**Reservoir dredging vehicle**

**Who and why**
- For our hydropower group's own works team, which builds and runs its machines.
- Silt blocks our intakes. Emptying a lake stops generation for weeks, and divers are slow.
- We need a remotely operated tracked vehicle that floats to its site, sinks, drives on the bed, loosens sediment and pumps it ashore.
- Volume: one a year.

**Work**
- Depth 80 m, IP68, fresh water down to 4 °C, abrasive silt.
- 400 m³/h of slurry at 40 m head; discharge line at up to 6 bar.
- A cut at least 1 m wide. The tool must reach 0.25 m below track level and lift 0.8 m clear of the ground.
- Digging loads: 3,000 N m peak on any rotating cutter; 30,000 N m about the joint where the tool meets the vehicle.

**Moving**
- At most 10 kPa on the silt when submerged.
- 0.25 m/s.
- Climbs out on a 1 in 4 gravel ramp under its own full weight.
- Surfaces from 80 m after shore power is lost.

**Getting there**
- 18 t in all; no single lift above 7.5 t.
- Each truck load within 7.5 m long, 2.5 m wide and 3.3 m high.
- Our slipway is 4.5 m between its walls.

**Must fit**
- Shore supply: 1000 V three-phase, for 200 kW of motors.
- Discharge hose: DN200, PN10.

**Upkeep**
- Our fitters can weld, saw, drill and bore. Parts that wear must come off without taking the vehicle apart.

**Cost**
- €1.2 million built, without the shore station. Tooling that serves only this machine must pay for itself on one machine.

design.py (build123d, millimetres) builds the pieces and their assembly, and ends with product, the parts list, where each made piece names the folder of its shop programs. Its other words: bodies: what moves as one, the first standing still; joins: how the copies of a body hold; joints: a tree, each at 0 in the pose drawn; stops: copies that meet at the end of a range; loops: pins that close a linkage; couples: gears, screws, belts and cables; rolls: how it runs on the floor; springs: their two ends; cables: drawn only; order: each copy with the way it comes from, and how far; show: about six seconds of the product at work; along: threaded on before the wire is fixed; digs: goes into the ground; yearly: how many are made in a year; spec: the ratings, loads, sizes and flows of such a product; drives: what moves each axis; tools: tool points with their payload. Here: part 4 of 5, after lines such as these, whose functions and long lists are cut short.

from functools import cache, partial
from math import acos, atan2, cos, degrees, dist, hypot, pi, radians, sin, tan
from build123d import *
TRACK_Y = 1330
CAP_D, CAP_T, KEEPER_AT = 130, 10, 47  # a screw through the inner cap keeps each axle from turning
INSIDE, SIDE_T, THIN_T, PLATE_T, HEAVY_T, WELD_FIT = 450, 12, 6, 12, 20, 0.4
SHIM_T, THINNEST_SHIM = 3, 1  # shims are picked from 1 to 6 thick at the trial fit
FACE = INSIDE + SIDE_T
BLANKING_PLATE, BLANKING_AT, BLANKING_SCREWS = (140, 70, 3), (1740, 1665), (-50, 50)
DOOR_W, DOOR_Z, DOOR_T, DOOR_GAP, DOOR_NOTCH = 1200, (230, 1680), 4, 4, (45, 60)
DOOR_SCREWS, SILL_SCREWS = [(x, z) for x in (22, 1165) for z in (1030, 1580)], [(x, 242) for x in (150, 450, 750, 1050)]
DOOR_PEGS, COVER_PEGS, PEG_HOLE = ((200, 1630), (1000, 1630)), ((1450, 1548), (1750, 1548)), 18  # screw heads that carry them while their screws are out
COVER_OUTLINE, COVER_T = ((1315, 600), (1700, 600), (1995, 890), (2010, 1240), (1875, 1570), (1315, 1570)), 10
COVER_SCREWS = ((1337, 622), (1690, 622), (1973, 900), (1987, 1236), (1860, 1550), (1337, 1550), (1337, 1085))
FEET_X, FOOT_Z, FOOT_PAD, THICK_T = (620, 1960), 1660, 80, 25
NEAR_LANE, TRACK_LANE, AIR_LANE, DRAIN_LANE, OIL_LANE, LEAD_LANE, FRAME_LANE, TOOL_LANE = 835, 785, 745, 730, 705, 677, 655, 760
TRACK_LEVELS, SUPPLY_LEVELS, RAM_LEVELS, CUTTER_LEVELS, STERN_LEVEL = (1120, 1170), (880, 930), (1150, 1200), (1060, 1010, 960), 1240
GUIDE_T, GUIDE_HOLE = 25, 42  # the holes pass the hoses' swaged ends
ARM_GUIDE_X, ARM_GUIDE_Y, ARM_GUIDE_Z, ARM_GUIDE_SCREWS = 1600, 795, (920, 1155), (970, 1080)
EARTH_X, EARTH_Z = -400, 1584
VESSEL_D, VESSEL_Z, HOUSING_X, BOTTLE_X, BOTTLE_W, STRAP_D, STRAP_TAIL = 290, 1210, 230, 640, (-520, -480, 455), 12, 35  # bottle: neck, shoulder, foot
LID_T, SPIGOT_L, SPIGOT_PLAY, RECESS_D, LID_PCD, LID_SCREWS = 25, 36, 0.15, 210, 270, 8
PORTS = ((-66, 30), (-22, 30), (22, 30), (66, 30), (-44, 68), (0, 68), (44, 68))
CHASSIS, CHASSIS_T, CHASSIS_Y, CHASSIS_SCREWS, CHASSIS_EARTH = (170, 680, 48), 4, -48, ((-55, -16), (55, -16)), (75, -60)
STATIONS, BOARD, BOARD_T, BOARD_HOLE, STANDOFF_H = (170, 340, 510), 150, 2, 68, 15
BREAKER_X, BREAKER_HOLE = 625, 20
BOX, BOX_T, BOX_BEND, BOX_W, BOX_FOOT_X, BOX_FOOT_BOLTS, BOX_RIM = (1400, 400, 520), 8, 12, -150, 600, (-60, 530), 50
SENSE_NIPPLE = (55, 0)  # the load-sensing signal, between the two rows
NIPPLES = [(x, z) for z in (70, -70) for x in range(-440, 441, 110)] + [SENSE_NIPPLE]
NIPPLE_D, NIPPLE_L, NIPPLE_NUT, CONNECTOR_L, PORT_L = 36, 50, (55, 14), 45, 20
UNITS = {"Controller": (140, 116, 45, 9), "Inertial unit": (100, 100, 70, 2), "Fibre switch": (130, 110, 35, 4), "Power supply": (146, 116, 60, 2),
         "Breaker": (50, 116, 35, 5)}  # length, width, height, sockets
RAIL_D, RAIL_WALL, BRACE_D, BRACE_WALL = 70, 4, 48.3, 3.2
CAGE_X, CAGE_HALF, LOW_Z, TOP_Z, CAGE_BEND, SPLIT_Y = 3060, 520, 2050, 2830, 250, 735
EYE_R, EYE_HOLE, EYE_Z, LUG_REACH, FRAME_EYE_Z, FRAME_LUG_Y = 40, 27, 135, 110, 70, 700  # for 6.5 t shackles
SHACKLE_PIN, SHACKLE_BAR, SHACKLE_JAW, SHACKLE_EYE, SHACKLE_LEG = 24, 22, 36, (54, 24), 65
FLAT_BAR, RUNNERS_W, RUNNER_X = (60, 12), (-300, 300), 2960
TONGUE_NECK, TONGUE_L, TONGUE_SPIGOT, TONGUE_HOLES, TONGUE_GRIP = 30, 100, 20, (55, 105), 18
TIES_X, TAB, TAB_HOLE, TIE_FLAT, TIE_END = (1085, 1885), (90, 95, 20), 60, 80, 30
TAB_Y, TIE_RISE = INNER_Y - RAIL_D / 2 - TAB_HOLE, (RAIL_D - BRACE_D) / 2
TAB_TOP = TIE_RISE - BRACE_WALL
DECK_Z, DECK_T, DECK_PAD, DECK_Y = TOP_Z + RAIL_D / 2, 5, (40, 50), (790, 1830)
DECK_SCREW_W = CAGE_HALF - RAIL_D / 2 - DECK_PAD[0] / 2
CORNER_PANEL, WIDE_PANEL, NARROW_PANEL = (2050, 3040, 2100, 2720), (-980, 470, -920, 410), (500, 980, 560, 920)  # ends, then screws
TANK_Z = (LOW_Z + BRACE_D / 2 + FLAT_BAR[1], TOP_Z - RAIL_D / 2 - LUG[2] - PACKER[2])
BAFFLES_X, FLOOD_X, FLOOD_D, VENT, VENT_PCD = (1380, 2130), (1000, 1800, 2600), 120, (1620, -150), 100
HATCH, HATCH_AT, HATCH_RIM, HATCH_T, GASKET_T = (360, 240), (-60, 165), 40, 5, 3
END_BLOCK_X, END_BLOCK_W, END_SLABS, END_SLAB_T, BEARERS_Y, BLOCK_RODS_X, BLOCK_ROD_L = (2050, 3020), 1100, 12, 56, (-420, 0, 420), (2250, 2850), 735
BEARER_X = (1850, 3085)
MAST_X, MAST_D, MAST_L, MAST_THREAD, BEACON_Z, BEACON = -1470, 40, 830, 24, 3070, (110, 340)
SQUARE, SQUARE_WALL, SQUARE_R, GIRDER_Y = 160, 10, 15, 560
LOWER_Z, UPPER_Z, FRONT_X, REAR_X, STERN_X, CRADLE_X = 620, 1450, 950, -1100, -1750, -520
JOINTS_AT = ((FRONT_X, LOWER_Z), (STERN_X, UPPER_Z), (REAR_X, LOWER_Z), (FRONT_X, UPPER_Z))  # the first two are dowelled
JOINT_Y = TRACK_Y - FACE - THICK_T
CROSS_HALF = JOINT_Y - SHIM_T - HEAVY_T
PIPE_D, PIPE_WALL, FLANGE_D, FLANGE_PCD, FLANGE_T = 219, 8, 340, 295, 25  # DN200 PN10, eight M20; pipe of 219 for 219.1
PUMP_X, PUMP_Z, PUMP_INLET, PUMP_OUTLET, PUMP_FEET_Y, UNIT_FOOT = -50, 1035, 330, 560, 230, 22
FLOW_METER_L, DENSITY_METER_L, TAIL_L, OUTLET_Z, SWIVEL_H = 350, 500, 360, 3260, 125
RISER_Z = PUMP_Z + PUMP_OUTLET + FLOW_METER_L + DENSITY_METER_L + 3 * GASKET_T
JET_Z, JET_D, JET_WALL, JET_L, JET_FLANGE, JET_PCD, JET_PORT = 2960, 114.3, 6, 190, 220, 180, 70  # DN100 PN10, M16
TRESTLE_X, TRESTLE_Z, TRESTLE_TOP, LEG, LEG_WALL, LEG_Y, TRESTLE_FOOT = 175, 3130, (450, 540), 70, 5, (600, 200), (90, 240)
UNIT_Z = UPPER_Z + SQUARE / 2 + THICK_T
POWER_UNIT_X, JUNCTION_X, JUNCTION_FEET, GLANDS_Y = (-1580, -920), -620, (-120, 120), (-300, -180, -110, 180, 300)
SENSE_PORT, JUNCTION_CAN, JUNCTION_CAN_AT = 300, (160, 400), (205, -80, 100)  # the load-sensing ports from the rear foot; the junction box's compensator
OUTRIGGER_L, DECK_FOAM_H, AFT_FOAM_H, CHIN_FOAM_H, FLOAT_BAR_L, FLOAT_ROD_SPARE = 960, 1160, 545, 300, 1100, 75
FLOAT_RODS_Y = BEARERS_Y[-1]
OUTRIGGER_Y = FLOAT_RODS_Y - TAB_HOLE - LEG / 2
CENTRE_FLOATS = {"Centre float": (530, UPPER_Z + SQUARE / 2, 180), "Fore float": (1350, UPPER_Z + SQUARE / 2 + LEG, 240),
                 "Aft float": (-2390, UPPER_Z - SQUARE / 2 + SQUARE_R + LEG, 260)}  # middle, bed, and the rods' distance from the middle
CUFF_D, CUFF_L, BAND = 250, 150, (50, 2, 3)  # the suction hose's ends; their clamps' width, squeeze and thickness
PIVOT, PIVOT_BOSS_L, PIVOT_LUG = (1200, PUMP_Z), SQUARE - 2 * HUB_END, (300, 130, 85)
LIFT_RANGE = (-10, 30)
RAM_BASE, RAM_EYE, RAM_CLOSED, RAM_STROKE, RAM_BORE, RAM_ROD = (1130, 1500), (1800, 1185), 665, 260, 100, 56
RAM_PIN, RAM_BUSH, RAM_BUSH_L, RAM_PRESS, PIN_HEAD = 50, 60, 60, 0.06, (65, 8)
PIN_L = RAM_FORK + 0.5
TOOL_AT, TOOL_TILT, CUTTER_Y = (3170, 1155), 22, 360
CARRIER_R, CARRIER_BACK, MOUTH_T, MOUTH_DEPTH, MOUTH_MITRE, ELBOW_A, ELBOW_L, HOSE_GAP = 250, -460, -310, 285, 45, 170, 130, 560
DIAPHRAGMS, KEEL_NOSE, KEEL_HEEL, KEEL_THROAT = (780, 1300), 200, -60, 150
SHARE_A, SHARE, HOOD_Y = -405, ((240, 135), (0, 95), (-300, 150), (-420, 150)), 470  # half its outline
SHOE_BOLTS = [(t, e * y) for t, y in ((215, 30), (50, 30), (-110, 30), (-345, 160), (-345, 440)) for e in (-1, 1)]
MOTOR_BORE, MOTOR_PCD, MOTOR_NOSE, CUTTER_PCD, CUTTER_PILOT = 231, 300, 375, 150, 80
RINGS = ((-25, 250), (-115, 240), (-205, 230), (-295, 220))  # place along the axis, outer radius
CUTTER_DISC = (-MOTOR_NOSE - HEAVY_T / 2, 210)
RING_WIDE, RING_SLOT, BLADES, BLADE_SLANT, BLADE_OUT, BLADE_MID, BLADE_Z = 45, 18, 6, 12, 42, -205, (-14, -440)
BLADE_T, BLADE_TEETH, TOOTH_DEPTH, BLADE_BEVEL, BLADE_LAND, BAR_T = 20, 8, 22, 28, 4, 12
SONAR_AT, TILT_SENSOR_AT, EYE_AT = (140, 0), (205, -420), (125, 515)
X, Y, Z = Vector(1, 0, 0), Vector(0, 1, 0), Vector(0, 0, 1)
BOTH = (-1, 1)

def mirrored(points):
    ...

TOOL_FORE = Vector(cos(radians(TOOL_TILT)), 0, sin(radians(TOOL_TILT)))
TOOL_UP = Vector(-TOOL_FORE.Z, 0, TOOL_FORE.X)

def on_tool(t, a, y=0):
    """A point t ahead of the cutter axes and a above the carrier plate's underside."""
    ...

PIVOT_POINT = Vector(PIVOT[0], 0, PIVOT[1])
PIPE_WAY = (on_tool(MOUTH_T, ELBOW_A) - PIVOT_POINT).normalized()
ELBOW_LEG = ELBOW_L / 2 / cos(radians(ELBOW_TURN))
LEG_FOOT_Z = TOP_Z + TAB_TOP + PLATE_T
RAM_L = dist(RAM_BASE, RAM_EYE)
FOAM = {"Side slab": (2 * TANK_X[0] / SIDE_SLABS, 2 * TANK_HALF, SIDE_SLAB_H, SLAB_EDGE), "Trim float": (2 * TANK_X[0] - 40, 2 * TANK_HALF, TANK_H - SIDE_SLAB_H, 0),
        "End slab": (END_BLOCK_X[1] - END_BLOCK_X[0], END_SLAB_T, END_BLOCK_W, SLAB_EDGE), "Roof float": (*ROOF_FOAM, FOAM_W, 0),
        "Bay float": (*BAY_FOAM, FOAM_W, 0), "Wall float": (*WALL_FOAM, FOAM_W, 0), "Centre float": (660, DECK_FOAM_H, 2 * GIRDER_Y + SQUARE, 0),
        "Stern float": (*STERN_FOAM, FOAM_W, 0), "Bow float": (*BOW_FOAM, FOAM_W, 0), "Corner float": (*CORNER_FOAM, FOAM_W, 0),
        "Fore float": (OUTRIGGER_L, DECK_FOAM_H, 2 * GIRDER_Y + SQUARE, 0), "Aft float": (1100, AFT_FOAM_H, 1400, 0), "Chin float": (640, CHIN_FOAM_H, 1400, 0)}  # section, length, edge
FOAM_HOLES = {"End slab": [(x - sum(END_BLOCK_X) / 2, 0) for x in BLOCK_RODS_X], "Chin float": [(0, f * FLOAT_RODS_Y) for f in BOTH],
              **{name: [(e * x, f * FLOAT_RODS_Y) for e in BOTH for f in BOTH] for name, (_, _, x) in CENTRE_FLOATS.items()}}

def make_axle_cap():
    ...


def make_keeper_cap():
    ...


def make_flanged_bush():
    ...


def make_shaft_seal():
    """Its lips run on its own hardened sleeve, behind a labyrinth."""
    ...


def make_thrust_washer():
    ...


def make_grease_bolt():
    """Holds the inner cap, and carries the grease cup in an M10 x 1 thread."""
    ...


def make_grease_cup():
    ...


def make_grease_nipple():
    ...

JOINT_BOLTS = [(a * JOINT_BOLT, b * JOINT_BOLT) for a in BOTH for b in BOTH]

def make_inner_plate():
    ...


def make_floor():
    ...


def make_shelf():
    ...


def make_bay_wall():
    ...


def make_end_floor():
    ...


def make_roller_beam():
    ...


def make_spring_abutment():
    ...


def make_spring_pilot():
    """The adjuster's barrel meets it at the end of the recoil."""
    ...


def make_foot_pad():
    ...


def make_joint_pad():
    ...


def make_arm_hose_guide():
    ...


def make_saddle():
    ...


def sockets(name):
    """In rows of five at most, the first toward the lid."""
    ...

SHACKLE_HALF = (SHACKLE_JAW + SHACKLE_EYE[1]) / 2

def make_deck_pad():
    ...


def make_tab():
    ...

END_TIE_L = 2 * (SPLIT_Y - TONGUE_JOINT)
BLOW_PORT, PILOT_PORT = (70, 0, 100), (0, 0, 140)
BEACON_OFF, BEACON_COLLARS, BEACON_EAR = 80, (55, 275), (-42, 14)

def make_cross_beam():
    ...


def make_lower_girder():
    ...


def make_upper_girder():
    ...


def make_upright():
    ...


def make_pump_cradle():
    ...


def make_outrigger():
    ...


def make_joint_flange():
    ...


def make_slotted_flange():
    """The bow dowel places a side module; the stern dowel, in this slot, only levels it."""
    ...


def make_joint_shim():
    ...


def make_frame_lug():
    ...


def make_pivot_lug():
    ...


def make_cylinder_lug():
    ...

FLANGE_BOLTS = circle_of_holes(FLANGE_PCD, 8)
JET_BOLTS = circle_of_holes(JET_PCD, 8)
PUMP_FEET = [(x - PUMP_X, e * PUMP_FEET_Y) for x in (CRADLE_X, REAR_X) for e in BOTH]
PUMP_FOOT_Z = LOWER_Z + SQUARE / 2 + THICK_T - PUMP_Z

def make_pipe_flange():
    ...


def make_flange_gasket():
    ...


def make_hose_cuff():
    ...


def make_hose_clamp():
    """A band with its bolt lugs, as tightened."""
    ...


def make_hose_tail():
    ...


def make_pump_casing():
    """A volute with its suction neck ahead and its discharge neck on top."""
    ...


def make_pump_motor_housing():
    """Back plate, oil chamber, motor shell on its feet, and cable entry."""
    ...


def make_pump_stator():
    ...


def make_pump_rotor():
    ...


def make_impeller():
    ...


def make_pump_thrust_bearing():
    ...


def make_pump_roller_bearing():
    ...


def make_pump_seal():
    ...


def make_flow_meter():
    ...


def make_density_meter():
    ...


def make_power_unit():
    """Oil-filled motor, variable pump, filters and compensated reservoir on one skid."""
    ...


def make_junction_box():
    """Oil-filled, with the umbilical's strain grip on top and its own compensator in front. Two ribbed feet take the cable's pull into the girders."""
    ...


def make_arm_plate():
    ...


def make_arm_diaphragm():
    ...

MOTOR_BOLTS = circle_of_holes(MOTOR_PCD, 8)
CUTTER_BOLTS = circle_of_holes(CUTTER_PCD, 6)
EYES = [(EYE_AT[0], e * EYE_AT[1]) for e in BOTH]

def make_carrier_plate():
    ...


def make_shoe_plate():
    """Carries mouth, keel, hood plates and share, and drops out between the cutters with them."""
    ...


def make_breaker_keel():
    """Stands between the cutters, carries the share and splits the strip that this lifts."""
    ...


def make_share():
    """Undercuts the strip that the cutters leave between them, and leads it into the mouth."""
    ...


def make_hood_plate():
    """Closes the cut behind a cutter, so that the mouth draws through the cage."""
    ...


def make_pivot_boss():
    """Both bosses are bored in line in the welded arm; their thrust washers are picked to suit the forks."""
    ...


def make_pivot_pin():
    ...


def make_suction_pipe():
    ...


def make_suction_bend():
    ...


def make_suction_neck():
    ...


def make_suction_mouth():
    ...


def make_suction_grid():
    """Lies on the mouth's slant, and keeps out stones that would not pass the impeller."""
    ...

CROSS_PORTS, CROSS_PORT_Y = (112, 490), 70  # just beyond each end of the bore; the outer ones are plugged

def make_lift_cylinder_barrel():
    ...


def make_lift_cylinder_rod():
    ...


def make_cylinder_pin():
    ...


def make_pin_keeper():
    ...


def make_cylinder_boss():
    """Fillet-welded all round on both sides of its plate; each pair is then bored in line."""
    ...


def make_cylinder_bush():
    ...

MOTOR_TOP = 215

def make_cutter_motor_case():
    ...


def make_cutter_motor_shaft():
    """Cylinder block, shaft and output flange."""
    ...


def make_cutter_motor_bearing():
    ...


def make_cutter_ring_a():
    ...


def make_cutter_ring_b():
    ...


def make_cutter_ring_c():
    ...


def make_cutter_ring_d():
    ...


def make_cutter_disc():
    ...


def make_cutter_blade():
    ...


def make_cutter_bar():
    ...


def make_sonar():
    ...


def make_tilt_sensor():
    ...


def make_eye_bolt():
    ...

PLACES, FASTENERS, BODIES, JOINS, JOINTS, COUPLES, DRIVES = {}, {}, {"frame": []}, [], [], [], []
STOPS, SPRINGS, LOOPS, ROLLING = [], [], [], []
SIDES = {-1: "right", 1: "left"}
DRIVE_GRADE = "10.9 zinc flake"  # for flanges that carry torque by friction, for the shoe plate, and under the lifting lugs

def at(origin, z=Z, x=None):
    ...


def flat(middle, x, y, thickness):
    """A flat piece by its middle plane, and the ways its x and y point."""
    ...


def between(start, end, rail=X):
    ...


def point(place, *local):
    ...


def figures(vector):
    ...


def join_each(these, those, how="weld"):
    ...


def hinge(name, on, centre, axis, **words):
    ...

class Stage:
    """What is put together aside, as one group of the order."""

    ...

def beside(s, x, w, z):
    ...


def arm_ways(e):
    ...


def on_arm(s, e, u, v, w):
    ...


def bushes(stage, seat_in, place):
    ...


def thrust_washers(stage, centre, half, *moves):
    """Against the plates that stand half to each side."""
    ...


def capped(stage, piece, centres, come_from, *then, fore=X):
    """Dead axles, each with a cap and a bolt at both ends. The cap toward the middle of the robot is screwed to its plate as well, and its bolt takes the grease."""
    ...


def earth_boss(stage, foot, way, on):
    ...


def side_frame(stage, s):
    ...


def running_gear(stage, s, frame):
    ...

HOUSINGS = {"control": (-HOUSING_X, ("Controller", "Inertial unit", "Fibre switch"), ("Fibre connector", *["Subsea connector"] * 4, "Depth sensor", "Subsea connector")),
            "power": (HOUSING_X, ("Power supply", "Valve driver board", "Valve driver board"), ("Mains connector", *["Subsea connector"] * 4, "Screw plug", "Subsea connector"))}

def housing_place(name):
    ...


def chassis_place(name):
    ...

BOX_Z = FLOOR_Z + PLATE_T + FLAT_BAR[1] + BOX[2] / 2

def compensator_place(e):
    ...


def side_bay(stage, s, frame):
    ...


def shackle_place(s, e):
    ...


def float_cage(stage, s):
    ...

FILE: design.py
def side_module(s):
    module, out = Stage(f"{SIDES[s]} module"), Y * s
    frame = side_frame(module, s)
    running_gear(module, s, frame)
    side_bay(module, s, frame)
    float_cage(module, s)
    module.screw("Cap screw", 10, 12, [beside(s, x, FACE, z) for x, z in mirrored(DOOR_PEGS + COVER_PEGS)], out)
    module.put("Blanking plate", [at(beside(s, x, FACE, z), out) for x, z in mirrored([BLANKING_AT])], out * 200)
    module.screw("Button screw", 8, 16, [beside(s, x + a, FACE + BLANKING_PLATE[2], z) for x, z in mirrored([BLANKING_AT]) for a in BLANKING_SCREWS], out)
    for piece, thickness, screws, d, length in (("Door", DOOR_T, DOOR_SCREWS + SILL_SCREWS, 10, 16), ("End cover", COVER_T, COVER_SCREWS, 8, 20)):
        module.put(piece, [flat(beside(s, 0, FACE + thickness / 2, 0), X * e, Z, thickness) for e in BOTH], out * 200)
        module.screw("Button screw", d, length, [beside(s, x, FACE + thickness, z) for x, z in mirrored(screws)], out)
    return module


def centre_frame(stage):
    half = SQUARE / 2
    cradle = stage.put("Pump cradle", at(Vector(CRADLE_X, half - GIRDER_Y, LOWER_Z), Y))
    lower = [stage.put("Lower girder", at(Vector(REAR_X + half, s * GIRDER_Y, LOWER_Z), X), Y * s * 100, to=cradle)[0] for s in BOTH]
    beam = lambda x, z: at(Vector(x, -CROSS_HALF, z), Y)
    beams = {(x, LOWER_Z): stage.put("Cross beam", beam(x, LOWER_Z), X * e * 100, to=lower) for x, e in ((FRONT_X, 1), (REAR_X, -1))}
    uprights = {x: stage.put("Upright", [at(Vector(x, s * GIRDER_Y, LOWER_Z + half)) for s in BOTH], Z * 100, to=beams[x, LOWER_Z]) for x in (FRONT_X, REAR_X)}
    beams[FRONT_X, UPPER_Z] = stage.put("Cross beam", beam(FRONT_X, UPPER_Z), Z * 100, to=uprights[FRONT_X])
    upper = stage.put("Upper girder", [at(Vector(STERN_X + half, s * GIRDER_Y, UPPER_Z), X) for s in BOTH], Z * 200, to=beams[FRONT_X, UPPER_Z])
    join_each(upper, uprights[REAR_X])
    beams[STERN_X, UPPER_Z] = stage.put("Cross beam", beam(STERN_X, UPPER_Z), -X * 100, to=upper)
    for k, s in enumerate(BOTH):
        for x, z in JOINTS_AT:
            stage.put("Joint flange" if (x, z) == JOINTS_AT[0] else "Slotted flange", at(Vector(x, s * CROSS_HALF, z), Y * s), Y * s * 100, to=beams[x, z])
        stage.put("Pivot lug", [flat(PIVOT_POINT + Y * (s * GIRDER_Y + f * (half + HEAVY_T / 2)), X, Z, HEAVY_T) for f in BOTH], X * 300, to=uprights[FRONT_X][k:k + 1])
        stage.put("Foot pad", [at(Vector(x, s * GIRDER_Y, UPPER_Z + half)) for x in (*POWER_UNIT_X, *[JUNCTION_X + x for x in JUNCTION_FEET])], Z * 100, to=upper[k:k + 1])
        earth_boss(stage, Vector(EARTH_X, s * GIRDER_Y, UPPER_Z + half), Z, upper[k:k + 1])
    for x, under in ((CRADLE_X, cradle), (REAR_X, beams[REAR_X, LOWER_Z])):
        stage.put("Foot pad", [at(Vector(x, s * PUMP_FEET_Y, LOWER_Z + half)) for s in BOTH], Z * 1000, to=under)
    for x in (FRONT_X, STERN_X):
        stage.put("Frame lug", [flat(Vector(x, s * FRAME_LUG_Y, UPPER_Z + half), X, Z, THICK_T) for s in BOTH], Z * 100, to=beams[x, UPPER_Z])
    beds = {"Centre float": upper}
    for name, x, e, way in (("Fore float", FRONT_X, 1, Z), ("Aft float", STERN_X, -1, -X)):
        beds[name] = stage.put("Outrigger", [at(Vector(x - half, s * OUTRIGGER_Y, CENTRE_FLOATS[name][1] - LEG / 2), X * e) for s in BOTH], way * 100, to=beams[x, UPPER_Z])
    for name, (middle, bed, rod) in CENTRE_FLOATS.items():
        for s, under in zip(BOTH, beds[name]):
            way = Y * s * (-1 if name == "Centre float" else 1)
            stage.put("Float tab", [flat(Vector(middle + e * rod, s * FLOAT_RODS_Y, bed - SQUARE_R - TAB[2] / 2) + way * (TAB[1] / 2 - TAB_HOLE), X, way, TAB[2]) for e in BOTH], way * 100, to=[under])
    lugs = stage.put("Cylinder lug", [flat(Vector(RAM_BASE[0], s * GIRDER_Y, RAM_BASE[1]), X, Z, THICK_T) for s in BOTH], X * 300, to=beams[FRONT_X, UPPER_Z])
    cylinder_bushes(stage, RAM_BASE, cylinder_bosses(stage, RAM_BASE, lugs))


def cylinder_bosses(stage, centre, plates):
    return [stage.put("Cylinder boss", at(Vector(centre[0], s * GIRDER_Y, centre[1]), Y), Y * s * 100, Z * 300, to=[plate])[0] for s, plate in zip(BOTH, plates)]


def cylinder_bushes(stage, centre, bosses):
    for s, boss in zip(BOTH, bosses):
        stage.put("Cylinder bush", at(Vector(centre[0], s * (GIRDER_Y + RAM_BUSH_L / 2), centre[1]), -Y * s), Y * s * 100, Z * 300, to=[boss], how="press")


PUMP_POINT = Vector(PUMP_X, 0, PUMP_Z)


def hose_end(stage, place, pipe):
    """A cuff of the suction hose, pressed over the pipe that ends at place, and its clamp."""
    way = place.z_axis.direction
    cuff = stage.put("Hose cuff", place * Pos(0, 0, -CUFF_L), way * 200, to=pipe, how="press")
    stage.put("Hose clamp", place * Pos(0, 0, -(CUFF_L + BAND[0]) / 2), way * 200, to=cuff, how="clamp")


def centre_floats(stage):
    """Each is held down by four rods and two bars."""
    for name, (middle, bed, rod) in CENTRE_FLOATS.items():
        _, height, length, _ = FOAM[name]
        top, rods = bed + height, [Vector(middle + x, y, 0) for x, y in FOAM_HOLES[name]]
        stage.put(name, at(Vector(middle, -length / 2, bed + height / 2), Y), Z * 1400)
        stage.put(f"{'Long' if height > AFT_FOAM_H else 'Short'} float rod, thread lock", [Pos(p + Z * (top + FLOAT_ROD_SPARE - SQUARE_R - TAB[2])) for p in rods], Z * 1400)
        stage.put("Float bar", [at(Vector(middle + e * rod, 0, top), Z, Y) for e in BOTH], Z * 200)
        stage.put("Lock nut M16", [Pos(p + Z * (top + FLAT_BAR[1])) for p in rods], Z * 100)


def pump_line(stage):
    home, on_shaft = Pos(PUMP_POINT), lambda x: at(PUMP_POINT + X * x, X)
    parts = [n for piece in ("Pump casing", "Pump motor housing", "Pump stator") for n in stage.place(piece, [home])]
    rotor = stage.place("Pump rotor", [home], "pump") + stage.place("Impeller", [home], "pump")
    parts += stage.place("Pump thrust bearing", [on_shaft(-470)]) + stage.place("Pump roller bearing", [on_shaft(-1360)]) + stage.place("Pump seal", [on_shaft(-330), on_shaft(-225)])
    stage.step(parts + rotor, Z * 1100)
    hinge("pump", "frame", PUMP_POINT, X)
    DRIVES.append({"joint": "pump", "by": [parts[2], rotor[0]], "rated": 720, "peak": 1200, "speed": 8700})
    stage.screw("Bolt", 24, 45, [PUMP_POINT + (x, y, PUMP_FOOT_Z + UNIT_FOOT) for x, y in PUMP_FEET], Z)
    inlet, tail = on_shaft(PUMP_INLET + GASKET_T), Stage("hose tail")
    stage.put("Flange gasket", on_shaft(PUMP_INLET), X * 1200)
    pipe = tail.put("Hose tail", inlet * Pos(0, 0, PIPE_WALL), X * 100, to=tail.put("Pipe flange", inlet))
    stage.take(tail, X * 1200)
    stage.screw("Bolt", 20, 55, [point(inlet, x, y, FLANGE_T) for x, y in FLANGE_BOLTS], X)
    hose_end(stage, inlet * Pos(0, 0, PIPE_WALL + TAIL_L), pipe)
    z = PUMP_OUTLET
    for piece, length in (("Flow meter", FLOW_METER_L), ("Density meter", DENSITY_METER_L)):
        stage.put("Flange gasket", home * Pos(0, 0, z), Z * 100)
        stage.put(piece, home * Pos(0, 0, z + GASKET_T) * Rot(0, 0, 180), Z * 100)
        stage.screw_round(20, 55, home * Pos(0, 0, z + GASKET_T), FLANGE_BOLTS, FLANGE_T)
        z += GASKET_T + length
    for piece, x, feet in (("Power unit", 0, POWER_UNIT_X), ("Junction box", JUNCTION_X, [JUNCTION_X + x for x in JUNCTION_FEET])):
        stage.put(piece, Pos(x, 0, UNIT_Z), Z * 1000)
        stage.screw("Bolt", 24, 45, [Vector(x, s * GIRDER_Y, UNIT_Z + UNIT_FOOT) for x in feet for s in BOTH], Z)


def upward(way):
    return Vector(-way.Z, 0, way.X)


def cutter_place(s):
    return at(on_tool(0, 0, s * CUTTER_Y), TOOL_UP, TOOL_FORE)


def cutter(stage, s):
    """The blades slant, left-handed on the right cutter and right-handed on the left one."""
    name, base = f"{SIDES[s]} cutter", cutter_place(s)
    case, shaft = stage.place("Cutter motor case", [base]), stage.place("Cutter motor shaft", [base], name)
    stage.step(case + shaft + stage.place("Cutter motor bearing", [base * Pos(0, 0, z) for z in (-105, -325)]), TOOL_UP * 700)
    stage.screw("Bolt", 16, 45, [point(base, x, y, THICK_T + UNIT_FOOT) for x, y in MOTOR_BOLTS], TOOL_UP, grade=DRIVE_GRADE)
    cage, slant = Stage(name, name), radians(BLADE_SLANT)
    level = lambda z, thickness: base * flat(Z * z, X, Y * s, thickness)
    radial = lambda angle: (base * Rot(0, 0, angle)).x_axis.direction
    blade = lambda angle: base * Rot(0, 0, angle) * flat(Z * BLADE_MID, X, Vector(0, s * sin(slant), cos(slant)), BLADE_T)
    hoops = cage.put("Cutter disc", level(CUTTER_DISC[0], HEAVY_T))
    first = cage.put("Cutter blade", blade(0), radial(0) * 150, to=hoops)
    for letter, (z, _) in zip("ABCD", RINGS):
        hoops += cage.put(f"Cutter ring {letter}", level(z, PLATE_T), -radial(0) * 500, to=first)
    for k in range(1, 2 * BLADES):
        angle = k * 180 / BLADES
        piece, place = ("Cutter bar", base * Rot(0, 0, angle) * flat(Z * BLADE_MID, X, Z, BAR_T)) if k % 2 else ("Cutter blade", blade(angle))
        cage.put(piece, place, radial(angle) * 150, to=hoops)
    stage.take(cage, -TOOL_UP * 20, Y * s * 50, -TOOL_UP * 450)
    stage.screw("Bolt", 16, 45, [point(base, x, y, -MOTOR_NOSE - HEAVY_T) for x, y in CUTTER_BOLTS], -TOOL_UP, body=name, grade=DRIVE_GRADE)
    hinge(name, "lift", base.position, TOOL_UP * -s)
    DRIVES.append({"joint": name, "by": case + shaft, "rated": 2000, "peak": 3000, "speed": 360})


def cylinder_place(s):
    base, eye = (Vector(x, s * GIRDER_Y, z) for x, z in (RAM_BASE, RAM_EYE))
    way = (eye - base).normalized()
    return at(base, way, upward(way))


def tool_arm(stage):
    arm, down = Stage("arm", "lift"), -TOOL_UP
    vertex = on_tool(MOUTH_T, ELBOW_A)
    knee, chin = vertex - PIPE_WAY * ELBOW_LEG, vertex + down * ELBOW_LEG
    turn = (chin - knee).normalized()
    pipe = arm.put("Suction pipe", at(PIVOT_POINT + PIPE_WAY * HOSE_GAP, PIPE_WAY, upward(PIPE_WAY)))
    webs = arm.put("Arm diaphragm", [flat(PIVOT_POINT + PIPE_WAY * r, Y, upward(PIPE_WAY), HEAVY_T) for r in DIAPHRAGMS], -PIPE_WAY * 900, to=pipe)
    bend = arm.put("Suction bend", at(knee, turn, upward(turn)), turn * 150, to=pipe)
    neck = arm.put("Suction neck", at(chin, down, upward(down)), down * 100, to=bend)
    plates = [arm.put("Arm plate", flat(PIVOT_POINT + Y * s * GIRDER_Y, X, Z, THICK_T), Y * s * 100, to=webs)[0] for s in BOTH]
    tool = at(on_tool(0, 0), TOOL_UP, TOOL_FORE)
    arm.put("Carrier plate", tool, down * 450, to=plates + neck)
    shoe = Stage("shoe", "lift")
    sole = shoe.put("Shoe plate", tool * Pos(0, 0, -HEAVY_T))
    mouth = shoe.put("Suction mouth", at(on_tool(MOUTH_T, 0), down, upward(down)), down * 100, to=sole)
    facing = TOOL_FORE * sin(radians(MOUTH_MITRE)) + down * cos(radians(MOUTH_MITRE))
    shoe.put("Suction grid", at(on_tool(MOUTH_T, -MOUTH_DEPTH), facing, upward(facing)), facing * 100, to=mouth)
    keel = shoe.put("Breaker keel", flat(on_tool(0, 0), TOOL_FORE, TOOL_UP, HEAVY_T), TOOL_FORE * 500, to=sole + mouth)
    hoods = [shoe.put("Hood plate", flat(on_tool(MOUTH_T, 0), Y * s, TOOL_UP, PLATE_T), Y * s * 400, to=sole + mouth)[0] for s in BOTH]
    shoe.put("Share", tool * Pos(0, 0, SHARE_A - PLATE_T), down * 100, to=keel + hoods)
    pivots = [PIVOT_POINT + Y * s * GIRDER_Y for s in BOTH]
    bosses = [arm.put("Pivot boss", at(p, Y), Y * s * 150, to=[plate])[0] for s, p, plate in zip(BOTH, pivots, plates)]
    eyes = cylinder_bosses(arm, RAM_EYE, plates)
    arm.take(shoe, down * 450)
    arm.screw("Bolt", 16, 45, [point(tool, t, y, THICK_T) for t, y in SHOE_BOLTS], TOOL_UP, grade=DRIVE_GRADE)
    for p, boss in zip(pivots, bosses):
        for way in (Y, -Y):
            bushes(arm, [boss], at(p + way * PIVOT_BOSS_L / 2, way))
    cylinder_bushes(arm, RAM_EYE, eyes)
    hose_end(arm, at(PIVOT_POINT + PIPE_WAY * HOSE_GAP, -PIPE_WAY, upward(PIPE_WAY)), pipe)
    for s in BOTH:
        arm.put("Arm hose guide", flat(X * ARM_GUIDE_X, Y * s, Z, GUIDE_T), Y * s * 100)
        arm.screw("Bolt", 10, 50, [Vector(ARM_GUIDE_X, s * (GIRDER_Y - THICK_T / 2), z) for z in ARM_GUIDE_SCREWS], -Y * s)
        cutter(arm, s)
    for piece, spots in (("Sonar", [SONAR_AT]), ("Tilt sensor", [TILT_SENSOR_AT]), ("Eye bolt", EYES)):
        arm.put(piece, [tool * Pos(t, y, THICK_T) for t, y in spots], TOOL_UP * 300)
    stage.take(arm, X * 500)
    hinge("lift", "frame", PIVOT_POINT, Y, range=list(LIFT_RANGE), holds_by=["Lift cylinder barrel-1", "Lift cylinder rod-1"])
    for s, p in zip(BOTH, pivots):
        thrust_washers(stage, p, SQUARE / 2, -Z * 300)
        capped(stage, "Pivot pin", [p], Y * s)
        out, base, barrel_body, rod_body = Y * s, cylinder_place(s), f"{SIDES[s]} cylinder", f"{SIDES[s]} rod"
        eye, way = base * Pos(0, 0, RAM_L), base.z_axis.direction
        unit = stage.place("Lift cylinder barrel", [base], barrel_body) + stage.place("Lift cylinder rod", [eye], rod_body)
        stage.step(unit, upward(way) * 500)
        for centre, body in ((base.position, barrel_body), (eye.position, rod_body)):
            stage.put("Cylinder pin", at(centre + out * PIN_L / 2, -out), out * 140, Z * 500, body=body)
            stage.put("Grease nipple", at(centre + out * (PIN_L / 2 + PIN_HEAD[1]), out), out * 30, body=body)
            stage.put("Pin keeper", at(centre - out * PIN_L / 2, -out), -out * 50, body=body)
            stage.screw("Bolt", 12, 25, [centre - out * (PIN_L / 2 + CAP_T)], -out, body=body)
        hinge(barrel_body, "frame", base.position, Y, range=[-15, 20])
        JOINTS.append({"name": rod_body, "type": "slide", "on": barrel_body, "moves": rod_body, "at": figures(eye.position), "axis": figures(way), "range": [round(RAM_CLOSED - RAM_L, 1), round(RAM_CLOSED + RAM_STROKE - RAM_L, 1)]})
        LOOPS.append({"between": [rod_body, "lift"], "at": figures(eye.position), "axis": figures(Y)})
    DRIVES.append({"joint": "lift", "by": unit, "rated": 30000, "peak": 60000, "speed": 5, "brake": True})


def end_tie(name, e, z):
    """Its tongues are tacked at the trial fit between both cages."""
    tie = Stage(name)
    tube = tie.put("End tie", at(Vector(e * CAGE_X, -END_TIE_L / 2, z), Y))
    for s in BOTH:
        tie.put("Rail tongue", at(Vector(e * CAGE_X, s * END_TIE_L / 2, z), Y * s, -Z), Y * s * 100, to=tube)
    return tie, tube


def tie_screws(stage, e, z, ties):
    for way, hole in ((Z, TONGUE_HOLES[0]), (-Z, TONGUE_HOLES[1])):
        stage.screw("Cap screw", 12, 45, [Vector(e * CAGE_X, s * (SPLIT_Y - hole), z) + way * TONGUE_GRIP for s in BOTH], way, way * 30, X * e * 300)
    for s in BOTH:
        stage.screw("Bolt", 16, 25, [Vector(e * x, s * TAB_Y, z + TIE_RISE + BRACE_WALL) for x in ties], Z, Z * 50, -Y * s * 150, Z * 1000)


def chin_float(stage):
    top, rods = LOW_Z + RAIL_D / 2, [Vector(BLOCK_RODS_X[0], y, 0) for _, y in FOAM_HOLES["Chin float"]]
    bar = top - CHIN_FOAM_H - FLAT_BAR[1]
    stage.put("Chin float", at(Vector(BLOCK_RODS_X[0], -FOAM["Chin float"][2] / 2, top - CHIN_FOAM_H / 2), Y), -Z * 80, X * 1500)
    stage.put("Chin float rod, thread lock", [Pos(p + Z * (top + THICK_T - 2)) for p in rods], Z * 400)
    stage.put("Float bar", at(Vector(BLOCK_RODS_X[0], 0, bar), Z, Y), -Z * 60, X * 1500)
    stage.put("Lock nut M16", [at(p + Z * bar, -Z) for p in rods], -Z * 60, X * 1500)


def centre_deck(stage, e):
    end, middle = "bow" if e > 0 else "stern", e * sum(END_BLOCK_X) / 2
    cross = lambda x, z: at(Vector(e * x, 0, z + TIE_RISE), Y, Z)
    rack, tube = end_tie(f"{end} rack", e, LOW_Z)
    z = LOW_Z + RAIL_D / 2
    bearers = rack.put("Bearer", [flat(Vector(e * sum(BEARER_X) / 2, y, z + THICK_T / 2), X * e, Y, THICK_T) for y in BEARERS_Y], Z * 100, to=tube)
    rack.put("Cross tie", cross(TIES_X[1], LOW_Z), -Z * 100, to=bearers)
    stage.take(rack, Z * 70, X * e * 1400)
    tie_screws(stage, e, LOW_Z, TIES_X[1:])
    if e > 0:
        chin_float(stage)
    stack, slabs, z = Stage(f"{end} foam"), [], z + THICK_T
    for k in range(END_SLABS):
        slabs += stack.put("End slab", at(Vector(middle, e * END_BLOCK_W / 2, z + (k + 0.5) * END_SLAB_T), -Y * e, X * e), *[Z * 100] * bool(k), to=slabs[-1:], how="glue")
    stage.take(stack, Z * 900)
    z += END_SLABS * END_SLAB_T
    stage.put("Block rod, thread lock", [Pos(e * x, 0, LOW_Z + RAIL_D / 2 + BLOCK_ROD_L) for x in BLOCK_RODS_X], Z * 800)
    stage.put("Clamp bar", flat(Vector(middle, 0, z + FLAT_BAR[1] / 2), X * e, Y, FLAT_BAR[1]), Z * 200)
    stage.put("Lock nut M16", [Pos(e * x, 0, z + FLAT_BAR[1]) for x in BLOCK_RODS_X], Z * 100)
    stage.take(end_tie(f"{end} top tie", e, TOP_Z)[0], Z * 100)
    stage.put("Cross tie", [cross(x, TOP_Z) for x in TIES_X], Z * 100)
    tie_screws(stage, e, TOP_Z, TIES_X)


JET_VALVE_PLACE = at(Vector(PUMP_X + JET_L + JET_WALL + GASKET_T, 0, JET_Z), X, -Z)
MAST_POINT = Vector(MAST_X, TAB_Y, TOP_Z + TAB_TOP)
BEACON_PLACE = Pos(MAST_X, TAB_Y, BEACON_Z) * Rot(0, 0, -60)


def outlet(stage):
    """The trestle's top is tacked to the riser at the trial fit, which takes up the tolerances of the modules."""
    riser, on_axis = Stage("riser"), lambda z, way=Z: at(Vector(PUMP_X, 0, z), way)
    pipe = riser.put("Riser", on_axis(RISER_Z + PIPE_WALL))
    riser.put("Pipe flange", on_axis(RISER_Z), -Z * 100, to=pipe)
    jet = at(Vector(PUMP_X, 0, JET_Z), X, Z)
    riser.put("Jet flange", jet * Pos(0, 0, JET_L + JET_WALL - HEAVY_T), X * 100, to=riser.put("Jet branch", jet, X * 100, to=pipe))
    top = riser.put("Trestle top", on_axis(TRESTLE_Z), Z * 200, to=pipe)
    riser.put("Pipe flange", on_axis(OUTLET_Z, -Z), Z * 100, to=pipe)
    places = [PUMP_X + e * TRESTLE_X for e in BOTH]
    for s in BOTH:
        legs = riser.put("Trestle leg", [between(Vector(x, s * LEG_Y[0], LEG_FOOT_Z), Vector(x, s * LEG_Y[1], TRESTLE_Z), -Z) * Rot(0, 0, 180) for x in places], Y * s * 500, to=top)
        join_each(riser.put("Trestle foot", [flat(Vector(x, s * (TAB_Y + 45 - TRESTLE_FOOT[1] / 2), LEG_FOOT_Z - PLATE_T / 2), X, Y * s, PLATE_T) for x in places], Y * s * 300), legs)
    riser.put("Jet gasket", jet * Pos(0, 0, JET_L + JET_WALL), X * 100)
    riser.put("Jet valve", JET_VALVE_PLACE, X * 100)
    seats = [point(JET_VALVE_PLACE, x, y, HEAVY_T) for x, y in JET_BOLTS]
    for s in BOTH:
        riser.screw("Bolt", 16, 40, [seat for seat in seats if seat.Y * s > 0], X, Y * s * 800)
    riser.put("Flange gasket", on_axis(OUTLET_Z), Z * 100)
    riser.put("Outlet swivel", on_axis(OUTLET_Z + GASKET_T), Z * 100)
    riser.screw_round(20, 55, on_axis(OUTLET_Z, -Z), FLANGE_BOLTS, FLANGE_T)
    stage.put("Flange gasket", on_axis(RISER_Z - GASKET_T), Z * 600)
    stage.take(riser, Z * 600)
    for s in BOTH:
        stage.screw("Bolt", 20, 55, [point(on_axis(RISER_Z), x, y, FLANGE_T) for x, y in FLANGE_BOLTS if y * s > 0], Z, Y * s * 400, -X * CAGE_X)
    stage.screw("Bolt", 16, 30, [Vector(x, s * TAB_Y, LEG_FOOT_Z) for x in places for s in BOTH], Z)
    pole = stage.put("Mast", Pos(MAST_POINT + Z * MAST_L / 2), Z * 100)
    stage.put("Acoustic beacon", BEACON_PLACE, Z * 700, to=pole, how="clamp")
    stage.screw("Cap screw", 8, 25, [point(BEACON_PLACE, *BEACON_EAR, z) for z in BEACON_COLLARS], BEACON_PLACE.y_axis.direction)
    stage.put("Antenna", Pos(MAST_POINT + Z * MAST_L), Z * 100)


ROBOT = Stage("robot")
centre_frame(ROBOT)
pump_line(ROBOT)
tool_arm(ROBOT)
centre_floats(ROBOT)
for hand in BOTH:
    ROBOT.put("Joint shim", [at(Vector(x, hand * (JOINT_Y - SHIM_T), z), Y * hand) for x, z in JOINTS_AT], Y * hand * 100)
    ROBOT.take(side_module(hand), Y * hand * 600)
    for heading in BOTH:
        ROBOT.screw("Bolt", 24, 50, [Vector(x + a, hand * CROSS_HALF, z + b) for x, z in JOINTS_AT if x * heading > 0 for a, b in JOINT_BOLTS], -Y * hand, -Y * hand * 37, X * heading * CAGE_X)
outlet(ROBOT)
for heading in BOTH:
    centre_deck(ROBOT, heading)



CABLES = []
HOSE, TOOL_HOSE, AIR_HOSE, DRAIN, SENSE_HOSE, LEAD, BEND = 32, 24, 16, 16, 14, 12, 3.3  # diameters, and the bend radius in diameters
EARTH = "#8fb31d rubber"
NIPPLE_W = BOX_W + BOX_T + GASKET_T - NIPPLE_L
BOARD_PLUGS = {"J1": (-53, 62, 12), "J2": (52, 63, 7), "J3": (-32, -62, 12), "J4": (32, -62, 12), "J5": (-32, 63, 7)}  # 24 V, bus, coils, coils, stop loop
WIRE_HEIGHTS = {"control": (140, 130, 105, 105, 135, 110, 115, 105, 110, 80, 105, 145, 140, 85, 95), "power": (95, 95, 115, 85, 145, 140, 80, 80, 135, 120, 80, 115, 105, 120, 105)}


def line(d, *stops, finish="black rubber"):
    """Straights from stop to stop with bent corners. A body's name begins the stops on that body; up to the first of them the line hangs free."""
    legs, through = [("frame", [])], []
    for stop in stops:
        if isinstance(stop, str):
            legs.append((stop, []))
        else:
            legs[-1][1].append(Vector(stop))
    for body, points in (leg for leg in legs if leg[1]):
        ways = [(b - a).normalized() for a, b in zip(points, points[1:])]
        marks = [(points[0], ways[0])]
        for corner, before, after in zip(points[1:], ways, ways[1:]):
            back = BEND * d * tan(radians(before.get_angle(after)) / 2)
            marks += [(corner - before * back, before), (corner + after * back, after)]
        through += [[body, [round(v, 1) for v in p], figures(way)] for p, way in marks + [(points[-1], ways[-1])]]
    CABLES.append({"d": d, "finish": finish, "through": through})


def draped(d, finish, *stops):
    points = [Vector(stop) for stop in stops]
    ways = [((p - a).normalized() + (b - p).normalized()).normalized() for a, p, b in zip([2 * points[0] - points[1]] + points, points, points[1:] + [2 * points[-1] - points[-2]])]
    CABLES.append({"d": d, "finish": finish, "through": [["frame", figures(p), figures(way)] for p, way in zip(points, ways)]})


def from_nipple(s, station, row, lane, height):
    """Out of the valve box, through the inner plate and up a lane."""
    x, z = NIPPLES[station][0], BOX_Z + row * NIPPLES[0][1]
    return beside(s, x, NIPPLE_W, z), (x, s * lane, z), (x, s * lane, height)


def from_port(housing, port, lane):
    end = point(housing_place(housing), *PORTS[port], -LID_T - CONNECTOR_L)
    return end, Vector(end.X, lane, end.Z)


def shifted(start, *changes):
    """Stops that each differ from the one before in one coordinate: ("x", 100)."""
    stops = [Vector(start)]
    for axis, value in changes:
        stops.append(Vector(*[value if axis == name else v for name, v in zip("xyz", stops[-1])]))
    return stops[1:]


def onward(d, start, *changes, then=(), **words):
    line(d, *start, *shifted(start[-1], *changes), *then, **words)

def side_hoses(s):
    drive, ram, side = at(on_arm(s, -1, 0, 0, 0), Y * s, arm_ways(-1)[0]), cylinder_place(s), SIDES[s]
    for k, port in enumerate(sorted((point(drive, 0, 45 * f, -435) for f in BOTH), key=lambda p: p.Z)):
        onward(HOSE, from_nipple(s, 1 + k, 1, TRACK_LANE, TRACK_LEVELS[k]), ("x", -2020 + 20 * k), then=[(-2330 + 60 * k, s * TRACK_LANE, port.Z), (port.X, s * TRACK_LANE, port.Z), port])
        onward(HOSE, from_nipple(s, 1 + k, -1, OIL_LANE, SUPPLY_LEVELS[k]), ("x", POWER_UNIT_X[0] + 150 + 100 * k), ("z", UNIT_Z + 400), ("y", s * 540))
        z = 300 - 80 * k
        onward(20, from_nipple(s, 5 - k, -1, OIL_LANE, RAM_LEVELS[k]), ("x", 1150 - 40 * k),
               then=[f"{side} cylinder", *[point(ram, x, 0, z) + Y * s * y for x, y in ((-10, OIL_LANE - GIRDER_Y), (82, OIL_LANE - GIRDER_Y), (82, 35))]])
        level, y = CUTTER_LEVELS[k], s * (CUTTER_Y + 45 * (2 * k - 1))
        onward(TOOL_HOSE, from_nipple(s, 6 + k, -1, OIL_LANE, level), ("x", 950), finish=("black rubber", "#a9ab35 rubber")[k],
               then=["lift", (1450, s * OIL_LANE, level), (1900 + 50 * k, s * OIL_LANE, level), (2200 + 50 * k, s * (OIL_LANE - 20), 1330 - 20 * k), on_tool(-420, 480, y), on_tool(-230, 480, y),
                     on_tool(-230, MOTOR_TOP + 35, y), on_tool(-50, MOTOR_TOP + 35, y)])
    # The load-sensing hose tells the pump the bank's highest load
    x, level, port = -s * SENSE_NIPPLE[0], CUTTER_LEVELS[1], POWER_UNIT_X[0] + SENSE_PORT
    onward(SENSE_HOSE, [beside(s, x, NIPPLE_W, BOX_Z)], ("y", s * AIR_LANE), ("z", level), ("x", -640),
           then=[(-780, s * OIL_LANE, level), *shifted((-780, s * OIL_LANE, level), ("x", port), ("z", UNIT_Z + 400), ("y", s * 540))])
    # Case drains run to the compensated reservoir, and hold the motors' and gears' cases over the water's pressure
    onward(DRAIN, [point(drive, 0, 0, -435)], ("y", s * DRAIN_LANE), ("z", UNIT_Z + 400), ("x", POWER_UNIT_X[0] - 120), ("y", s * 540))
    level, y = CUTTER_LEVELS[2], s * CUTTER_Y
    onward(DRAIN, [Vector(POWER_UNIT_X[0] + 50, s * 540, UNIT_Z + 400)], ("y", s * FRAME_LANE), ("z", 1170), ("x", 560), ("z", level), ("x", 680),
           then=[(800, s * OIL_LANE, level), (950, s * OIL_LANE, level), "lift", (1450, s * OIL_LANE, level), (2000, s * OIL_LANE, level), (2300, s * (OIL_LANE - 20), 1260),
                 on_tool(-440, 420, y), on_tool(-300, 420, y), on_tool(-300, 150, y), on_tool(-150, 150, y)])
    draped(LEAD, EARTH, (EARTH_X, s * (GIRDER_Y + 8), EARTH_Z), (EARTH_X, s * 690, EARTH_Z + 30), beside(s, EARTH_X, -FACE - DECK_PAD[1] - 6, EARTH_Z))
    line(AIR_HOSE, *from_nipple(s, 8, -1, NEAR_LANE, 430))  # the pilot air's exhaust, with a non-return valve
    for e in BOTH:
        onward(AIR_HOSE, from_nipple(s, 4 + e, 1, NEAR_LANE, 820), ("x", e * BOTTLE_X), ("z", VESSEL_Z - 25))
        valve = at(beside(s, e * VENT[0], VENT[1], TANK_Z[1] + GASKET_T), Z, -Y * s)
        blow, pilot = point(valve, *BLOW_PORT), point(valve, *PILOT_PORT)
        onward(AIR_HOSE, from_nipple(s, 6 + (e > 0), 1, AIR_LANE, 2700), ("x", blow.X), ("z", blow.Z), then=[blow])
        onward(10, from_nipple(s, 4 + 4 * e, 1, DRAIN_LANE, 2660), ("x", pilot.X + e * 50), ("z", pilot.Z + 45), then=[pilot + Z * 45, pilot])
        eye = point(shackle_place(s, e), 0, 0, SHACKLE_LEG + SHACKLE_HALF + SHACKLE_BAR / 2)
        for x, top in ((530, 500), (280, 95)):
            knot = beside(s, e * x, CAGE_HALF + 62, 2400)
            draped(44, "#12b5dc fabric", eye, beside(s, 0.8 * eye.X + 0.2 * knot.X, CAGE_HALF + 58, 2010), beside(s, (eye.X + knot.X) / 2, CAGE_HALF + 64, 2160), knot)
            draped(16, "#6b2a78 fabric", knot, beside(s, e * top, CAGE_HALF + RAIL_D / 2 + 8, TOP_Z))


def centre_lines():
    gland = lambda y: Vector(JUNCTION_X, y, UNIT_Z + 590)
    draped(60, "#f5c400 rubber", (JUNCTION_X, 0, UNIT_Z + 840), (JUNCTION_X, 0, 2500), (-640, -130, 2930), (-430, -230, 3140), (-125, -260, 3205), (217, -250, 3183), (710, -180, 3090),
           (1360, 190, 2925), (1940, 260, 2975), (2380, 310, 3005), (2935, 230, 2965), (3315, 180, 2765), (3560, 330, 2300), (3640, 830, 1660), (3700, 1420, 1060), (3680, 2070, 660),
           (3740, 2880, 240), (3955, 3450, 34), (4110, 3960, 32), (4050, 4410, 32), (3720, 4860, 32), (3190, 5100, 32), (2430, 5270, 32))
    tail, pipe = PUMP_POINT + X * (PUMP_INLET + GASKET_T + PIPE_WALL + TAIL_L), PIVOT_POINT + PIPE_WAY * HOSE_GAP
    onward(LEAD, [Vector(JUNCTION_X + 155, -300, UNIT_Z + 130)], ("x", EARTH_X), ("y", -GIRDER_Y), ("z", EARTH_Z + 3), finish=EARTH)
    line(CUFF_D, tail, tail + X * 20, "lift", pipe - PIPE_WAY * 20, pipe)
    onward(36, [gland(-300)], ("z", 2310), ("x", POWER_UNIT_X[1] - 100), ("z", UNIT_Z + 500))
    onward(44, [gland(180)], ("z", 2330), ("x", -310), ("z", 1480), ("x", -1000), then=[(-1280, 0, 1480), (PUMP_X - 1440, 0, 1480), PUMP_POINT + (-1440, 0, 280)])
    onward(LEAD, from_port("control", 0, -TRACK_LANE), ("z", 1640), ("y", -180), ("z", 2230), ("x", JUNCTION_X), ("z", gland(0).Z))
    onward(LEAD, from_port("power", 0, -TRACK_LANE), ("z", 1640), ("y", 300), ("z", 2260), ("x", JUNCTION_X), ("z", gland(0).Z))
    onward(LEAD, from_port("power", 6, -LEAD_LANE), ("z", 2300), ("x", -380), ("y", -110), ("x", JUNCTION_X), ("z", gland(0).Z))
    line(LEAD, *from_port("power", 4, -NEAR_LANE), *reversed(from_port("control", 6, -NEAR_LANE)))
    for z in CROSS_PORTS:
        right, left = (point(cylinder_place(s), 0, 0, z) - Y * s * CROSS_PORT_Y for s in BOTH)
        line(20, "right cylinder", right, right + Y * 80, right + Y * 330 - Z * 25, right + Y * 420 - Z * 25, "left cylinder", left - Y * 420 - Z * 25, left - Y * 330 - Z * 25, left - Y * 80, left)
    for s, port in zip(BOTH, (1, 2)):
        onward(14, from_port("power", port, s * NEAR_LANE), ("z", 900), then=reversed(from_nipple(s, 4, 1, NEAR_LANE, 900)))
    socket = point(JET_VALVE_PLACE, 130, 160, 150)
    onward(LEAD, from_port("power", 3, -AIR_LANE), ("z", 2700), then=[socket - Z * 130, socket])
    ports = [beside(1, e * HOUSING_X, -380, VESSEL_Z) for e in BOTH]
    line(20, *from_nipple(1, 3, -1, OIL_LANE, 900), (-HOUSING_X, OIL_LANE, 1080), (-HOUSING_X, OIL_LANE, VESSEL_Z), ports[0])
    onward(20, from_nipple(-1, 3, -1, OIL_LANE, 1330), ("x", 145), ("y", TRACK_LANE), then=[(HOUSING_X, TRACK_LANE, VESSEL_Z), ports[1]])


def harnesses():
    """Sensor leads; each branch leaves its trunk at a moulded splice."""
    stern = from_port("control", 1, -AIR_LANE)
    splice = lambda x: Vector(x, -AIR_LANE, stern[0].Z)
    pickup = lambda s: on_arm(s, -1, 70, 0, -400)
    onward(LEAD, stern, ("x", pickup(-1).X), ("z", pickup(-1).Z), ("y", pickup(-1).Y))
    onward(LEAD, [splice(-2050)], ("x", -2100), ("y", AIR_LANE), ("x", pickup(1).X), ("z", pickup(1).Z), ("y", pickup(1).Y))
    onward(LEAD, [splice(-1570)], ("x", -1620), ("y", 0), ("z", PUMP_Z), ("x", PUMP_X - 1500))
    meters, flow = from_port("control", 2, -AIR_LANE), PUMP_Z + PUMP_OUTLET + GASKET_T + FLOW_METER_L / 2 + 20
    onward(LEAD, meters, ("z", flow + GASKET_T + (FLOW_METER_L + DENSITY_METER_L) / 2), ("x", PUMP_X), ("y", -280))
    onward(LEAD, [meters[1] + Z * 500], ("z", flow), ("x", PUMP_X), ("y", -290))
    fork, level = on_tool(-470, 500, -150), TRACK_LEVELS[0]
    onward(14, from_port("control", 3, -TRACK_LANE), ("z", level), ("x", 950),
           then=["lift", (1450, -TOOL_LANE, level), (1750, -TOOL_LANE, level), (2050, -700, 1400), on_tool(-650, 500, -150), fork, on_tool(-130, 500, 0), on_tool(-130, 120, 0), on_tool(SONAR_AT[0] - 55, 120, 0)])
    for t, a, y in ((TILT_SENSOR_AT[0], THICK_T + 70, TILT_SENSOR_AT[1]), (-70, MOTOR_TOP, -CUTTER_Y), (-70, MOTOR_TOP, CUTTER_Y)):
        line(10, "lift", fork - TOOL_FORE * 60, fork, on_tool(t - 60, 500, y * 0.8), on_tool(t, 420, y), on_tool(t, a, y), finish="#d8d8d0 rubber" if t > 0 else "black rubber")
    ram = cylinder_place(-1)
    onward(10, [Vector(700, -TRACK_LANE, level)], ("x", 780), ("z", 1640), ("x", 1170), ("z", 1540), ("y", -700), then=["right cylinder", point(ram, 120, 0, 150), point(ram, 58, 0, 150)])
    deck, beacon = from_port("control", 4, LEAD_LANE), point(BEACON_PLACE, BEACON_OFF, 0, 0)
    splice = lambda x, z: Vector(x, LEAD_LANE, z)
    for e, y in zip(BOTH, (600, 520)):
        socket = point(compensator_place(e), 0, 90, -355)
        line(8, (deck[1].X, y - 50, deck[1].Z), (deck[1].X, y, deck[1].Z), (socket.X, y + 60, socket.Z), socket)
    onward(LEAD, deck, ("z", 2745), ("x", beacon.X + 90), then=[(beacon.X, beacon.Y, 2745), beacon])
    onward(8, [splice(-1250, 2745)], ("x", MAST_X - 70), ("z", 3500), then=[MAST_POINT + (-28, 0, MAST_L - 70), MAST_POINT + (-28, 0, MAST_L)])
    onward(8, [splice(deck[1].X, 2640)], ("z", 2780), ("x", 1990), ("z", DECK_Z + DECK_T + 12), ("y", TRACK_Y + DECK_SCREW_W), ("x", CORNER_PANEL[3] - 18))
    release = beacon - Y * 30
    onward(8, from_nipple(1, 0, -1, LEAD_LANE, 2600), ("x", release.X + 120), then=[(release.X, release.Y, 2600), release])
    onward(8, from_nipple(-1, 0, -1, LEAD_LANE, 2600), ("y", LEAD_LANE), ("x", NIPPLES[0][0] - 80))


def housing_wires():
    """From the connectors to the sockets of the units and boards, and between these; each at its listed height."""
    def wire(housing, height, start, end, *round_by):
        rise = start[-1][0] + 25 * (len(start) > 1)
        line(4, *[point(chassis_place(housing), *p) for p in (*start, (rise, start[-1][1], height), *[(x, y, height) for x, y in (*round_by, end[0][:2])], *end)], finish="dark grey plastic")

    def socket(piece, k):
        station = BREAKER_X if piece == "Breaker" else next(x for _, units, _ in HOUSINGS.values() for x, unit in zip(STATIONS, units) if unit == piece)
        x, y, z = sockets(piece)[k]
        return [(station + x, y, CHASSIS_T + z + 12)]

    port = lambda k: [(x, PORTS[k][0], PORTS[k][1] - CHASSIS_Y) for x in (PORT_L - LID_T, 40)]
    plug = lambda board, name: [(STATIONS[board] + BOARD_PLUGS[name][0], BOARD_PLUGS[name][1], CHASSIS_T + STANDOFF_H + BOARD_T + BOARD_PLUGS[name][2])]
    controller, inertial, switch, supply, breaker = (partial(socket, piece) for piece in UNITS)
    control = {"24 V in": (port(6), breaker(3)), "controller's 24 V": (breaker(0), controller(5)), "inertial unit's 24 V": (breaker(2), inertial(1)),
               "switch's 24 V": (breaker(4), switch(3)), "deck's 24 V": (port(4), breaker(1)),
               "fibre": (port(0), switch(0)), "Ethernet": (switch(2), controller(8)), "camera": (port(4), switch(1)), "attitude": (inertial(0), controller(6)),
               "valve bus": (port(6), controller(7)), "stern harness": (port(1), controller(1)), "meter harness": (port(2), controller(3)),
               "tool harness": (port(3), controller(4)), "deck harness": (port(4), controller(0)), "depth": (port(5), controller(2))}
    power = {"230 V": (port(0), supply(0)), "24 V": (supply(1), breaker(2)), "control housing's 24 V": (port(4), breaker(0)), "jet valve's 24 V": (port(3), breaker(1)),
             "jet valve's bus": (port(3), plug(1, "J2"))}
    for board in (1, 2):
        power |= {f"24 V {board}": (breaker(5 - board), plug(board, "J1")), f"bus {board}": (port(4), plug(board, "J2")), f"stop loop {board}": (port(6), plug(board, "J5"), (STATIONS[board] - 60, 35)),
                  f"coils 1 to 5, {board}": (port(board), plug(board, "J3")), f"coils 6 to 10, {board}": (port(board), plug(board, "J4"))}
    for housing, leads in (("control", control), ("power", power)):
        for lead, height in zip(leads.values(), WIRE_HEIGHTS[housing]):
            wire(housing, height, *lead)
    start = port(0)[0]
    line(4, *[point(chassis_place("power"), *p) for p in (start, (30, *start[1:]), (*CHASSIS_EARTH, start[2] - 20), (*CHASSIS_EARTH, CHASSIS_T + 4))], finish=EARTH)


for hand in BOTH:
    side_hoses(hand)
centre_lines()
harnesses()
housing_wires()


def copies(piece, name):
    return [place * piece for place in PLACES[name]]


if __name__ == "__main__":
    assembly = Compound(children=[
        *copies(make_pump_cradle(), "Pump cradle"),  # Pump cradle
        *copies(make_lower_girder(), "Lower girder"),  # Lower girder
        *copies(make_cross_beam(), "Cross beam"),  # Cross beam
        *copies(make_upright(), "Upright"),  # Upright
        *copies(make_upper_girder(), "Upper girder"),  # Upper girder
        *copies(make_joint_flange(), "Joint flange"),  # Joint flange
        *copies(make_slotted_flange(), "Slotted flange"),  # Slotted flange
        *copies(make_joint_shim(), "Joint shim"),  # Joint shim
        *copies(make_frame_lug(), "Frame lug"),  # Frame lug
        *copies(make_tab(), "Float tab"),  # Float tab
        *copies(make_pivot_lug(), "Pivot lug"),  # Pivot lug
        *copies(make_foot_pad(), "Foot pad"),  # Foot pad
        *copies(make_deck_pad(), "Earth boss"),  # Earth boss
        *copies(make_cylinder_lug(), "Cylinder lug"),  # Cylinder lug
        *copies(make_cylinder_boss(), "Cylinder boss"),  # Cylinder boss
        *copies(make_cylinder_bush(), "Cylinder bush"),  # Cylinder bush
        *copies(make_outrigger(), "Outrigger"),  # Outrigger
        *copies(make_pump_casing(), "Pump casing"),  # Pump casing
        *copies(make_pump_motor_housing(), "Pump motor housing"),  # Pump motor housing
        *copies(make_pump_stator(), "Pump stator"),  # Pump stator
        *copies(make_pump_rotor(), "Pump rotor"),  # Pump rotor
        *copies(make_impeller(), "Impeller"),  # Impeller
        *copies(make_pump_thrust_bearing(), "Pump thrust bearing"),  # Pump thrust bearing
        *copies(make_pump_roller_bearing(), "Pump roller bearing"),  # Pump roller bearing
        *copies(make_pump_seal(), "Pump seal"),  # Pump seal
        *copies(make_flange_gasket(), "Flange gasket"),  # Flange gasket
        *copies(make_pipe_flange(), "Pipe flange"),  # Pipe flange
        *copies(make_hose_tail(), "Hose tail"),  # Hose tail
        *copies(make_hose_cuff(), "Hose cuff"),  # Hose cuff
        *copies(make_hose_clamp(), "Hose clamp"),  # Hose clamp
        *copies(make_flow_meter(), "Flow meter"),  # Flow meter
        *copies(make_density_meter(), "Density meter"),  # Density meter
        *copies(make_power_unit(), "Power unit"),  # Power unit
        *copies(make_junction_box(), "Junction box"),  # Junction box
        *copies(make_suction_pipe(), "Suction pipe"),  # Suction pipe
        *copies(make_arm_diaphragm(), "Arm diaphragm"),  # Arm diaphragm
        *copies(make_suction_bend(), "Suction bend"),  # Suction bend
        *copies(make_suction_neck(), "Suction neck"),  # Suction neck
        *copies(make_suction_mouth(), "Suction mouth"),  # Suction mouth
        *copies(make_arm_plate(), "Arm plate"),  # Arm plate
        *copies(make_carrier_plate(), "Carrier plate"),  # Carrier plate
        *copies(make_shoe_plate(), "Shoe plate"),  # Shoe plate
        *copies(make_suction_grid(), "Suction grid"),  # Suction grid
        *copies(make_breaker_keel(), "Breaker keel"),  # Breaker keel
        *copies(make_hood_plate(), "Hood plate"),  # Hood plate
        *copies(make_share(), "Share"),  # Share
        *copies(make_pivot_boss(), "Pivot boss"),  # Pivot boss
        *copies(make_flanged_bush(), "Flanged bush"),  # Flanged bush
        *copies(make_shaft_seal(), "Shaft seal"),  # Shaft seal
        *copies(make_thrust_washer(), "Thrust washer"),  # Thrust washer
        *copies(make_grease_bolt(), "Grease bolt"),  # Grease bolt
        *copies(make_grease_cup(), "Grease cup"),  # Grease cup
        *copies(make_grease_nipple(), "Grease nipple"),  # Grease nipple
        *copies(make_arm_hose_guide(), "Arm hose guide"),  # Arm hose guide
        *copies(make_cutter_motor_case(), "Cutter motor case"),  # Cutter motor case
        *copies(make_cutter_motor_shaft(), "Cutter motor shaft"),  # Cutter motor shaft
        *copies(make_cutter_motor_bearing(), "Cutter motor bearing"),  # Cutter motor bearing
        *copies(make_cutter_disc(), "Cutter disc"),  # Cutter disc
        *copies(make_cutter_blade(), "Cutter blade"),  # Cutter blade
        *copies(make_cutter_ring_a(), "Cutter ring A"),  # Cutter ring A
        *copies(make_cutter_ring_b(), "Cutter ring B"),  # Cutter ring B
        *copies(make_cutter_ring_c(), "Cutter ring C"),  # Cutter ring C
        *copies(make_cutter_ring_d(), "Cutter ring D"),  # Cutter ring D
        *copies(make_cutter_bar(), "Cutter bar"),  # Cutter bar
        *copies(make_sonar(), "Sonar"),  # Sonar
        *copies(make_tilt_sensor(), "Tilt sensor"),  # Tilt sensor
        *copies(make_eye_bolt(), "Eye bolt"),  # Eye bolt
        *copies(make_pivot_pin(), "Pivot pin"),  # Pivot pin
        *copies(make_keeper_cap(), "Keeper cap"),  # Keeper cap
        *copies(make_axle_cap(), "Axle cap"),  # Axle cap
        *copies(make_lift_cylinder_barrel(), "Lift cylinder barrel"),  # Lift cylinder barrel
        *copies(make_lift_cylinder_rod(), "Lift cylinder rod"),  # Lift cylinder rod
        *copies(make_cylinder_pin(), "Cylinder pin"),  # Cylinder pin
        *copies(make_pin_keeper(), "Pin keeper"),  # Pin keeper
        *copies(make_inner_plate(), "Inner plate"),  # Inner plate
        *copies(make_joint_pad(), "Joint pad"),  # Joint pad
        *copies(make_floor(), "Floor"),  # Floor
        *copies(make_roller_beam(), "Roller beam"),  # Roller beam
        *copies(make_bay_wall(), "Bay wall"),  # Bay wall
        *copies(make_shelf(), "Shelf"),  # Shelf
        *copies(make_saddle(), "Saddle"),  # Saddle
        *copies(make_end_floor(), "End floor"),  # End floor
        *copies(make_spring_abutment(), "Spring abutment"),  # Spring abutment
        *copies(make_spring_pilot(), "Spring pilot"),  # Spring pilot
